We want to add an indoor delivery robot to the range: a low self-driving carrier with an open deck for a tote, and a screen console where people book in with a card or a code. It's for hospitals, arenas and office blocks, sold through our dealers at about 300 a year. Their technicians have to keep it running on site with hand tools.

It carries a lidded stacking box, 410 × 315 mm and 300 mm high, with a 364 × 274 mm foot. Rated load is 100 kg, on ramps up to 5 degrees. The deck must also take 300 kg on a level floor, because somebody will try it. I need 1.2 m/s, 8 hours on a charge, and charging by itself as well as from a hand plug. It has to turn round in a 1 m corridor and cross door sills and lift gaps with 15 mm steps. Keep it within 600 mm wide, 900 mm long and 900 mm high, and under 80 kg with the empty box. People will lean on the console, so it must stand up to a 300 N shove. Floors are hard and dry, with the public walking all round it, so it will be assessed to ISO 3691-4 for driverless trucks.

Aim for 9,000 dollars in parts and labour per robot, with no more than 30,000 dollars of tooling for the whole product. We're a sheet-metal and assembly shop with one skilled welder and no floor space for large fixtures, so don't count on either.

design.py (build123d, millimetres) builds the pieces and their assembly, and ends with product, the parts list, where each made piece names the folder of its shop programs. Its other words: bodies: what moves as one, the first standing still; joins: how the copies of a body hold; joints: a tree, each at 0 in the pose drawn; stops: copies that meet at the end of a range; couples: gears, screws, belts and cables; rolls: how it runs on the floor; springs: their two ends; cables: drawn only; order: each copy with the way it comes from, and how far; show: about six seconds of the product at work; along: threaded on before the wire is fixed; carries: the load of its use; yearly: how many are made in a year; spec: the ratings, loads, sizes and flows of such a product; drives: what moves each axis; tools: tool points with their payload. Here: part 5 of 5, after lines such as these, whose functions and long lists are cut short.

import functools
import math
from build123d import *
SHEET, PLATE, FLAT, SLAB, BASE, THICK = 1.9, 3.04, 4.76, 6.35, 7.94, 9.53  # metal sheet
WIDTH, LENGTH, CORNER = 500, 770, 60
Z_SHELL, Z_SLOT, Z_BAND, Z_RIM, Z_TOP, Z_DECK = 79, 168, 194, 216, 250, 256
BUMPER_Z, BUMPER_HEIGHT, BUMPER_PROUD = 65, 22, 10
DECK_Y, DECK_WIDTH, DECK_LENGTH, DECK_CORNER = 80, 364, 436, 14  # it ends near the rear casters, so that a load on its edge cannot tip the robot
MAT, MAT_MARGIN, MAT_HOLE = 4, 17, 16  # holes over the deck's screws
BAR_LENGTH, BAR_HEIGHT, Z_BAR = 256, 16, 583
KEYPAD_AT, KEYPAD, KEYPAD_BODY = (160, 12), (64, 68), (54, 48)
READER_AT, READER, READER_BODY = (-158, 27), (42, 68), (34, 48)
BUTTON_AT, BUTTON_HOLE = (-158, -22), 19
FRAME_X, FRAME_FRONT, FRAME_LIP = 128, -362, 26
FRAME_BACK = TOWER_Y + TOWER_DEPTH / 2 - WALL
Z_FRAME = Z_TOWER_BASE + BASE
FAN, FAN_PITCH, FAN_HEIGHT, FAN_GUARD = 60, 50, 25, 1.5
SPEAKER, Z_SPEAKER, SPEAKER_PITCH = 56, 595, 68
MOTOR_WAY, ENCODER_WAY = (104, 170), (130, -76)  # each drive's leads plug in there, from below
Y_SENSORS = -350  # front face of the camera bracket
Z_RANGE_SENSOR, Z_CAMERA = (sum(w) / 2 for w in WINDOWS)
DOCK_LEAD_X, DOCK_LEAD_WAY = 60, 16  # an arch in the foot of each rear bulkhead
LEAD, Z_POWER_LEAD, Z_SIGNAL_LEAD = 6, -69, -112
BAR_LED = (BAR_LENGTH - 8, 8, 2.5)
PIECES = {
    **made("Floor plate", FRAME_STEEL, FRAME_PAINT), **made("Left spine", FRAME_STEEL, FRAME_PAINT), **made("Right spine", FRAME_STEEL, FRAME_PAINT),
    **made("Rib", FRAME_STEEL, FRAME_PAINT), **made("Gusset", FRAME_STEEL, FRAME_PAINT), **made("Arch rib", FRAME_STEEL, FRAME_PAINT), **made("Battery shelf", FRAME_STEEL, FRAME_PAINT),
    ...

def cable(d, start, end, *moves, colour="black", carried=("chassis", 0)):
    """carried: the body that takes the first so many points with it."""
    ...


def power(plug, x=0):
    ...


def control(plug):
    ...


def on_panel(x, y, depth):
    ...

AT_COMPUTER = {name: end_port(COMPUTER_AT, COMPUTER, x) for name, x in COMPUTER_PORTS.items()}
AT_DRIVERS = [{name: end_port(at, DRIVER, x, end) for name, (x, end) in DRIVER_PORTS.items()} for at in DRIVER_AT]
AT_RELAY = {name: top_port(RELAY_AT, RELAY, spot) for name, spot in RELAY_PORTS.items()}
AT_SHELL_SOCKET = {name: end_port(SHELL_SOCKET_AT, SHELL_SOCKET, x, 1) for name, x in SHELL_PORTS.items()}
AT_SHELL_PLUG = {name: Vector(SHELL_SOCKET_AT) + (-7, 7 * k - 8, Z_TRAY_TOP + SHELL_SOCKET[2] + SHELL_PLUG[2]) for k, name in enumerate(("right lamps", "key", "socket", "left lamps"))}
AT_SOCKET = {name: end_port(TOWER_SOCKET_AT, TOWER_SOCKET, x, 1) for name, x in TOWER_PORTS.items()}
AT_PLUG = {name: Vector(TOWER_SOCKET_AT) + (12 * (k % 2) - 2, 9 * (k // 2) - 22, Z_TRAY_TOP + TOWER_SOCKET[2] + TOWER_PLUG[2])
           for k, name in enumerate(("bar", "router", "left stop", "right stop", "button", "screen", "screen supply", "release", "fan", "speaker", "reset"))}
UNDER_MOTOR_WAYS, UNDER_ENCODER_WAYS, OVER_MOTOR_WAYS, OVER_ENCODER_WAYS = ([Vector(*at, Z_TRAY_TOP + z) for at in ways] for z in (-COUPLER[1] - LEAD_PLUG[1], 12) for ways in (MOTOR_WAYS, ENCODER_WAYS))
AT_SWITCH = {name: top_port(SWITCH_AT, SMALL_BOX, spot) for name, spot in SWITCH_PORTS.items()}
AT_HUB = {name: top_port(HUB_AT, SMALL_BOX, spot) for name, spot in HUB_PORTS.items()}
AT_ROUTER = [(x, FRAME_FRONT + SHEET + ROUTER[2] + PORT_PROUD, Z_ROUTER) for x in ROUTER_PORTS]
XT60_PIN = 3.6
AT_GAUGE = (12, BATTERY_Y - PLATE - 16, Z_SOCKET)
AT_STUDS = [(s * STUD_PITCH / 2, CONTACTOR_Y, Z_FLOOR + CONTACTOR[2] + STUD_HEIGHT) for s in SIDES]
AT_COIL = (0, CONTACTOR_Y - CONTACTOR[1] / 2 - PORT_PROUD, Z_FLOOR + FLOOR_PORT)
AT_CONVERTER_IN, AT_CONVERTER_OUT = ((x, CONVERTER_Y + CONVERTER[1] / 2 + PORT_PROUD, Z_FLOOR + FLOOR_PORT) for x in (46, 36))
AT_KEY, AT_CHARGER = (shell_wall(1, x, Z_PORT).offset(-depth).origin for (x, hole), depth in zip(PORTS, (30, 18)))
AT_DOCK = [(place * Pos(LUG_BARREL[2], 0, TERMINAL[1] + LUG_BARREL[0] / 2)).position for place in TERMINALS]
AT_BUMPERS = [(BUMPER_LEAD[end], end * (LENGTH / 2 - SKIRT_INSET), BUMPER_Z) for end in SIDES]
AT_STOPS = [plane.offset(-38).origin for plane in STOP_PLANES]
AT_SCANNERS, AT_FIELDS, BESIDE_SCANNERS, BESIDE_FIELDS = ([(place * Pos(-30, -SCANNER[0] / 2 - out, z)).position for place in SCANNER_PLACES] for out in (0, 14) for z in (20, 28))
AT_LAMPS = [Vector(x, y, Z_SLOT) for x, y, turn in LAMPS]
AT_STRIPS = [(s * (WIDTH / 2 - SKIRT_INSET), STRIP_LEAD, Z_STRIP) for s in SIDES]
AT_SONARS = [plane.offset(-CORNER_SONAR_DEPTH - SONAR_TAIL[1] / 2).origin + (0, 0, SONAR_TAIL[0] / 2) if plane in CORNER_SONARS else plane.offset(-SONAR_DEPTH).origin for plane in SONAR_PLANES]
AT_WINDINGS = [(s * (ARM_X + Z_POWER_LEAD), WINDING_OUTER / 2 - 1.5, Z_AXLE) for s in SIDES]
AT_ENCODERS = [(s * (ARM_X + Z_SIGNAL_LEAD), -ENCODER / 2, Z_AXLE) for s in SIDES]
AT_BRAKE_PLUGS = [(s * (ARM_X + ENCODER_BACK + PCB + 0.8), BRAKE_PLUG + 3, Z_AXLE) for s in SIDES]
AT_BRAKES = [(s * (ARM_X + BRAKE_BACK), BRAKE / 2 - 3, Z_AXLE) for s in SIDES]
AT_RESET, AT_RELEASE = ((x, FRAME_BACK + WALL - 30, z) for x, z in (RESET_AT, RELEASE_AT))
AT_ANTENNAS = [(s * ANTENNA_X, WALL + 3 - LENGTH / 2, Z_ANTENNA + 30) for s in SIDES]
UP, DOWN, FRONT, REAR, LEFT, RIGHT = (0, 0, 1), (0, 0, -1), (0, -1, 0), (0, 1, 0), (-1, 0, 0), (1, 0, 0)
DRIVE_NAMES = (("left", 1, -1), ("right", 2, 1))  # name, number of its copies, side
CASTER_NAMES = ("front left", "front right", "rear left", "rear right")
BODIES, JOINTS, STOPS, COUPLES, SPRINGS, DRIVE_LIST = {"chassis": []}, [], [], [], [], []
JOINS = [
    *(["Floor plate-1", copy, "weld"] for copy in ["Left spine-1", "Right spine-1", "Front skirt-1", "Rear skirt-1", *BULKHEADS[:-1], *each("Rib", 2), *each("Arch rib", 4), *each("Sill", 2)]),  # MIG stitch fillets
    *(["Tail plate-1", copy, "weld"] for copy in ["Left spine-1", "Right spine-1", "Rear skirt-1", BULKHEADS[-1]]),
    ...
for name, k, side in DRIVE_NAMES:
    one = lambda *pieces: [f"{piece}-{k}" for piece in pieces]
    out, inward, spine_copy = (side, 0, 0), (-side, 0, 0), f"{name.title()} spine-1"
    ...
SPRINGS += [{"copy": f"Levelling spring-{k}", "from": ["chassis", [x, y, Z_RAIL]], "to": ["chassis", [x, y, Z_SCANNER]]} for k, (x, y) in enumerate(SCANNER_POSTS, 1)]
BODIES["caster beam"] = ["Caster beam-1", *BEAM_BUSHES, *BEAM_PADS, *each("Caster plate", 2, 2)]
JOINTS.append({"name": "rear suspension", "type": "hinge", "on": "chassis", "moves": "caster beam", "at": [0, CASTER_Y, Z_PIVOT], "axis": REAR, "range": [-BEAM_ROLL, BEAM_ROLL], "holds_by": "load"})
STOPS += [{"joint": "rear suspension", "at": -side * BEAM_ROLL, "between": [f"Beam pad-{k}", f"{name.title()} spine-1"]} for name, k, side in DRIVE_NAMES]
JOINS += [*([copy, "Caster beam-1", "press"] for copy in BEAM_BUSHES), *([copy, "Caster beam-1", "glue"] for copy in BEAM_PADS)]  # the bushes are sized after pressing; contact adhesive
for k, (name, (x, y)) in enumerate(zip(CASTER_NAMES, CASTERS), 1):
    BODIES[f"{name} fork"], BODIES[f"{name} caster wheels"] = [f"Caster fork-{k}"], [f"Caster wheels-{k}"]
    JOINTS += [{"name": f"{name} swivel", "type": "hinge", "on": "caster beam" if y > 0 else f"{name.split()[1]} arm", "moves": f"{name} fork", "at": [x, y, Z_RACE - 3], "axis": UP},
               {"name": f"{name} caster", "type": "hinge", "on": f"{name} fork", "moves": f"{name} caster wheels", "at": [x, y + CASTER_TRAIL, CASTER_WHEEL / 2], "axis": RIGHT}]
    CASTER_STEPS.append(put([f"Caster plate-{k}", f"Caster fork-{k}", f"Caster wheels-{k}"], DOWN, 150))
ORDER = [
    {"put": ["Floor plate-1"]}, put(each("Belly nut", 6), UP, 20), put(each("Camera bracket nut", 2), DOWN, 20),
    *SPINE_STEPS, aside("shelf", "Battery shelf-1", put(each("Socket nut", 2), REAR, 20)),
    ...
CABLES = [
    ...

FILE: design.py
    cable(4.5, AT_STUDS[1], power("contactor", XT60_PIN), "z150 y-178 z218 y x z", colour="red"),
    cable(5.5, power("left driver"), AT_DRIVERS[0]["supply"], "z220 x y-66 z y", colour="red"),
    cable(5.5, power("right driver"), AT_DRIVERS[1]["supply"], "z220 x z y", colour="red"),
    cable(4, AT_CONVERTER_IN, power("converter"), "y-184 z174 x y-158 z234 y z", colour="red"),
    cable(2.5, AT_DOCK[0], power("dock", -2), f"x-6 y338 x{-DOCK_LEAD_X - 2} y92 x-6 y-36 z214 x y z", colour="red"),
    cable(2.5, AT_DOCK[1], power("dock", 2), f"x0 y334 x{2 - DOCK_LEAD_X} y96 x0 y-36 x-30 z212 y x z"),
    # Motors, encoders and brakes: each lead is clamped in its gland, and lies in a free bow to its plug
    *(lead for name, k, side in DRIVE_NAMES for lead in (
        cable(LEAD, AT_WINDINGS[k - 1], UNDER_MOTOR_WAYS[k - 1], "y84", (side * MOTOR_WAY[0], 120, 48), "y z", colour="orange", carried=(f"{name} arm", 2)),
        cable(LEAD, AT_ENCODERS[k - 1], UNDER_ENCODER_WAYS[k - 1], "y x z", colour="grey", carried=(f"{name} arm", 2)),
        cable(1.2, AT_BRAKE_PLUGS[k - 1], AT_BRAKES[k - 1], "y x", carried=(f"{name} arm", 5)))),
    cable(6, OVER_MOTOR_WAYS[0], AT_DRIVERS[0]["motor"], "z220 x-64 y130 z x y", colour="orange"),
    cable(4, OVER_ENCODER_WAYS[0] + (0, 3, 0), AT_DRIVERS[0]["encoder"], "z206 x-88 z x y", colour="grey"),
    cable(4, OVER_ENCODER_WAYS[0] + (0, -3, 0), AT_RELAY["left encoder"], "z222 x-104 y-52 x y z", colour="yellow"),
    cable(2.5, OVER_ENCODER_WAYS[0] + (4, 0, 0), power("left brake"), "z200 x-86 y z230 x z", colour="blue"),
    cable(6, OVER_MOTOR_WAYS[1], AT_DRIVERS[1]["motor"], "z220 x156 z x y", colour="orange"),
    cable(4, OVER_ENCODER_WAYS[1] + (0, 3, 0), AT_DRIVERS[1]["encoder"], "z206 x164 z x y", colour="grey"),
    cable(4, OVER_ENCODER_WAYS[1] + (0, -3, 0), AT_RELAY["right encoder"], "z224 y-162 x y z", colour="yellow"),
    cable(2.5, OVER_ENCODER_WAYS[1] + (-4, 0, 0), power("right brake"), "z212 y x z", colour="blue"),
    # 24 V, CAN and the boards' signals
    cable(4, AT_CONVERTER_OUT, control("supply"), "y-186 x10 z208 x y z", colour="red"),
    cable(4.5, control("left driver"), AT_DRIVERS[0]["bus"], "z210 x y106 z y", colour="grey"),
    cable(4.5, control("right driver"), AT_DRIVERS[1]["bus"], "z210 x y106 z y", colour="grey"),
    cable(3.5, control("computer"), AT_COMPUTER["supply"], "z206 y110 z y", colour="red"),
    cable(3.5, control("link"), AT_COMPUTER["link"], "z206 y110 z y", colour="grey"),
    cable(3, control("switch"), AT_SWITCH["supply"], "z208 y-12 x86 y-134 x y z", colour="red"),
    cable(3.5, control("sonar hub"), AT_HUB["board"], "z210 y x z", colour="grey"),
    cable(3, AT_GAUGE, control("battery"), "y-22 z204 y-42 x y z", colour="grey"),
    cable(3.5, control("power"), power("control"), "z214 y x z", colour="grey"),
    # Stop circuit
    cable(5, control("safety"), AT_RELAY["board"], "z226 y x z", colour="yellow"),
    cable(3, AT_COIL, AT_RELAY["coil"], "y-180 x-60 z220 y x z", colour="yellow"),
    cable(3.5, power("safety"), AT_RELAY["precharge"], "z232 x-74 y x z", colour="yellow"),
    cable(3, AT_BUMPERS[0], AT_RELAY["front bumper"], "y z228 x z", colour="yellow"),
    cable(3, AT_BUMPERS[1], AT_RELAY["rear bumper"], "y328 z146 x-184 y208 x-144 z220 x-164 y-138 x y z", colour="yellow"),
    cable(4, AT_FIELDS[0], AT_RELAY["front scanner"], BESIDE_FIELDS[0], "y-182 x y-208 z222 y z", colour="yellow"),
    cable(4, AT_FIELDS[1], AT_RELAY["rear scanner"], BESIDE_FIELDS[1], "y200 x134 z232 y x z", colour="yellow"),
    # Sensors, network and side lights
    cable(4, (0, Y_SENSORS, Z_CAMERA - 2), AT_COMPUTER["camera"], "y-32 z x-82 y96 x y", colour="blue"),
    cable(3, (0, Y_SENSORS, Z_RANGE_SENSOR), control("range sensor"), "y-26 x z204 y z", colour="grey"),
    cable(4, AT_SCANNERS[0], AT_SWITCH["front scanner"], BESIDE_SCANNERS[0], "y-188 x-122 y-214 z214 x y z", colour="blue"),
    cable(4, AT_SCANNERS[1], AT_SWITCH["rear scanner"], BESIDE_SCANNERS[1], "y208 x z224 y z", colour="blue"),
    cable(4, AT_SWITCH["computer"], AT_COMPUTER["switch"], "z212 x y98 z y", colour="blue"),
    cable(3, AT_SONARS[0], AT_HUB[1], "z222 x y z", colour="grey"),
    cable(3, AT_SONARS[1], AT_HUB[2], "y x z", colour="grey"),
    cable(3, AT_SONARS[2], AT_HUB[3], "y-260 x y z", colour="grey"),
    cable(3, AT_SONARS[3], AT_HUB[4], "z228 x z208 y z", colour="grey"),
    cable(3, AT_SONARS[4], AT_HUB[5], "z222 y x z", colour="grey"),
    cable(3, AT_SONARS[5], AT_HUB[6], "y294 z236 y x z", colour="grey"),
    cable(3, AT_SONARS[6], AT_HUB[7], "y294 z236 x y z", colour="grey"),
    cable(3, AT_SONARS[7], AT_HUB[8], "z222 y-184 x y z", colour="grey"),
    cable(3, AT_STRIPS[0], control("left strip"), "x-126 y202 z206 y x z"),
    cable(3, AT_STRIPS[1], control("right strip"), "x130 y200 z206 y x z"),
    # The lower shell's loom: clipped under its top, then through the tray's notch and a service loop to its plug
    cable(4, AT_KEY, AT_SHELL_PLUG["key"], "y341 z160 x-196 y125 x z232 y z", colour="red"),
    cable(4, AT_CHARGER, AT_SHELL_PLUG["socket"], "y350 z160 x-202 y119 x z238 y z", colour="red"),
    cable(3, AT_LAMPS[0], AT_LAMPS[3] - (0, 2, 0), "z158 y-330 x y z"),
    cable(3, AT_LAMPS[3] + (0, 2, 0), AT_SHELL_PLUG["right lamps"], "z158 y226", (124, 333, 158), "x-190 y131 x z226 y z"),
    cable(3, AT_LAMPS[2], AT_LAMPS[1] + (0, 2, 0), "z158 x-210 y x z"),
    cable(3, AT_LAMPS[1] - (0, 2, 0), AT_SHELL_PLUG["left lamps"], "z158 y113 x z244 y z"),
    # From the shell's socket
    cable(4, AT_SHELL_SOCKET["key"], power("key"), "y208 z226 x y z", colour="red"),
    cable(3, AT_SHELL_SOCKET["push"], power("push"), "y200 x-80 z230 x y z", colour="blue"),
    cable(4, AT_SHELL_SOCKET["socket"], power("socket"), "y200 z226 x y z", colour="red"),
    cable(3, AT_SHELL_SOCKET["cord"], AT_RELAY["cord"], "y198 z228 x-126 y x z", colour="yellow"),
    cable(3, AT_SHELL_SOCKET["lamps"], control("lamps"), "y204 z220 x y z"),
    # From the tower's socket
    cable(4.5, AT_SOCKET["stops"], AT_RELAY["stops"], "y z224 x z", colour="yellow"),
    cable(3, AT_SOCKET["release"], power("release"), "y-170 z212 x20 y x z", colour="blue"),
    cable(4, AT_SOCKET["board"], control("tower"), "y-162 x-14 z210 y x z", colour="red"),
    cable(3, AT_SOCKET["speaker"], AT_COMPUTER["speaker"], "y-190 z210 x6 y98 z x y"),
    cable(5, AT_SOCKET["screen"], AT_COMPUTER["screen"], "y-158 x z226 y98 z y"),
    cable(4, AT_SOCKET["router"], AT_SWITCH["router"], "y z210 x z", colour="blue"),
    # Up the tower, from its plug
    cable(5, on_panel(30, 0, 16), AT_PLUG["screen"], on_panel(30, 0, 45), "z682 y-302 x y z"),
    cable(3, on_panel(-30, 0, 16), AT_PLUG["screen supply"], on_panel(-30, 0, 40), "z682 x y z", colour="red"),
    cable(3, on_panel(*BUTTON_AT, 30), AT_PLUG["button"], on_panel(*BUTTON_AT, 45), "z670 x y z"),
    cable(4, AT_STOPS[0], AT_PLUG["left stop"], "x y z", colour="yellow"),
    cable(4, AT_STOPS[1], AT_PLUG["right stop"], "x y z", colour="yellow"),
    cable(3, AT_RELEASE, AT_PLUG["release"], "y x z", colour="blue"),
    cable(3, AT_RESET, AT_PLUG["reset"], "y x z", colour="yellow"),
    cable(3, (0, FRAME_BACK - 26, Z_SPEAKER), AT_PLUG["speaker"], "y x z"),
    cable(3, (-60, FRAME_FRONT - 2.4, Z_BAR - BAR_LED[1] / 2), AT_PLUG["bar"], "z506 y z434 x z"),
    cable(3, (FAN / 2, AT_PLUG["fan"].Y, Z_FRAME + 15), AT_PLUG["fan"], "x z"),
    cable(4, AT_ROUTER[1], AT_PLUG["router"], "y x z", colour="blue"),
    # Within the tower
    cable(3, on_panel(*KEYPAD_AT, 14), on_panel(80, -10, 16), on_panel(*KEYPAD_AT, 38), "z682 y-280 x", on_panel(80, -10, 38)),
    cable(3, on_panel(*READER_AT, 14), on_panel(-80, -10, 16), on_panel(*READER_AT, 34), "z680 y-269 x", on_panel(-80, -10, 30)),
    cable(2.5, AT_ROUTER[0], AT_ANTENNAS[0], "y-318 z x y"),
    cable(2.5, AT_ROUTER[2], AT_ANTENNAS[1], "y-318 z x y"),
]

SWIVELS = [f"{name} swivel" for name in CASTER_NAMES]
product = {
    "name": "Indoor delivery robot",
    "yearly": 300,
    "pieces": PIECES, "bodies": BODIES, "joins": JOINS, "joints": JOINTS, "stops": STOPS, "couples": COUPLES, "springs": SPRINGS, "drives": DRIVE_LIST, "order": ORDER,
    "cables": CABLES,
    "rolls": {"along": FRONT, "wheels": [[f"{name} wheel", f"Tread-{k}"] for name, k, side in DRIVE_NAMES] + [[f"{name} caster", f"Caster wheels-{k}"] for k, name in enumerate(CASTER_NAMES, 1)]},
    "tools": [{"on": "Deck plate-1", "at": [0, DECK_Y, Z_DECK + SLAB + MAT], "payload_kg": 100}],  # on ramps to 5 degrees
    "carries": [{"on": ["Deck plate-1"], "newtons": 3000}],  # 300 kg, on a level floor
    "show": [
        {"light": True, "seconds": 0.5},
        {"move": {"roll": 600}, "seconds": 2.5},
        {"move": dict.fromkeys(SWIVELS, 180), "seconds": 1},
        {"move": {"roll": 0}, "seconds": 2.5}],
    "spec": {"size": [WIDTH + 2 * BUMPER_PROUD, LENGTH + 2 * BUMPER_PROUD, 782], "grams": 62000,  # an estimate: 60 kg and the tote
             "volts": 48, "watts": 110, "run_hours": 8,
             "loads": [{"on": "Cap-1", "newtons": 300, "way": way} for way in (REAR, RIGHT)]},  # a shove on the console
}
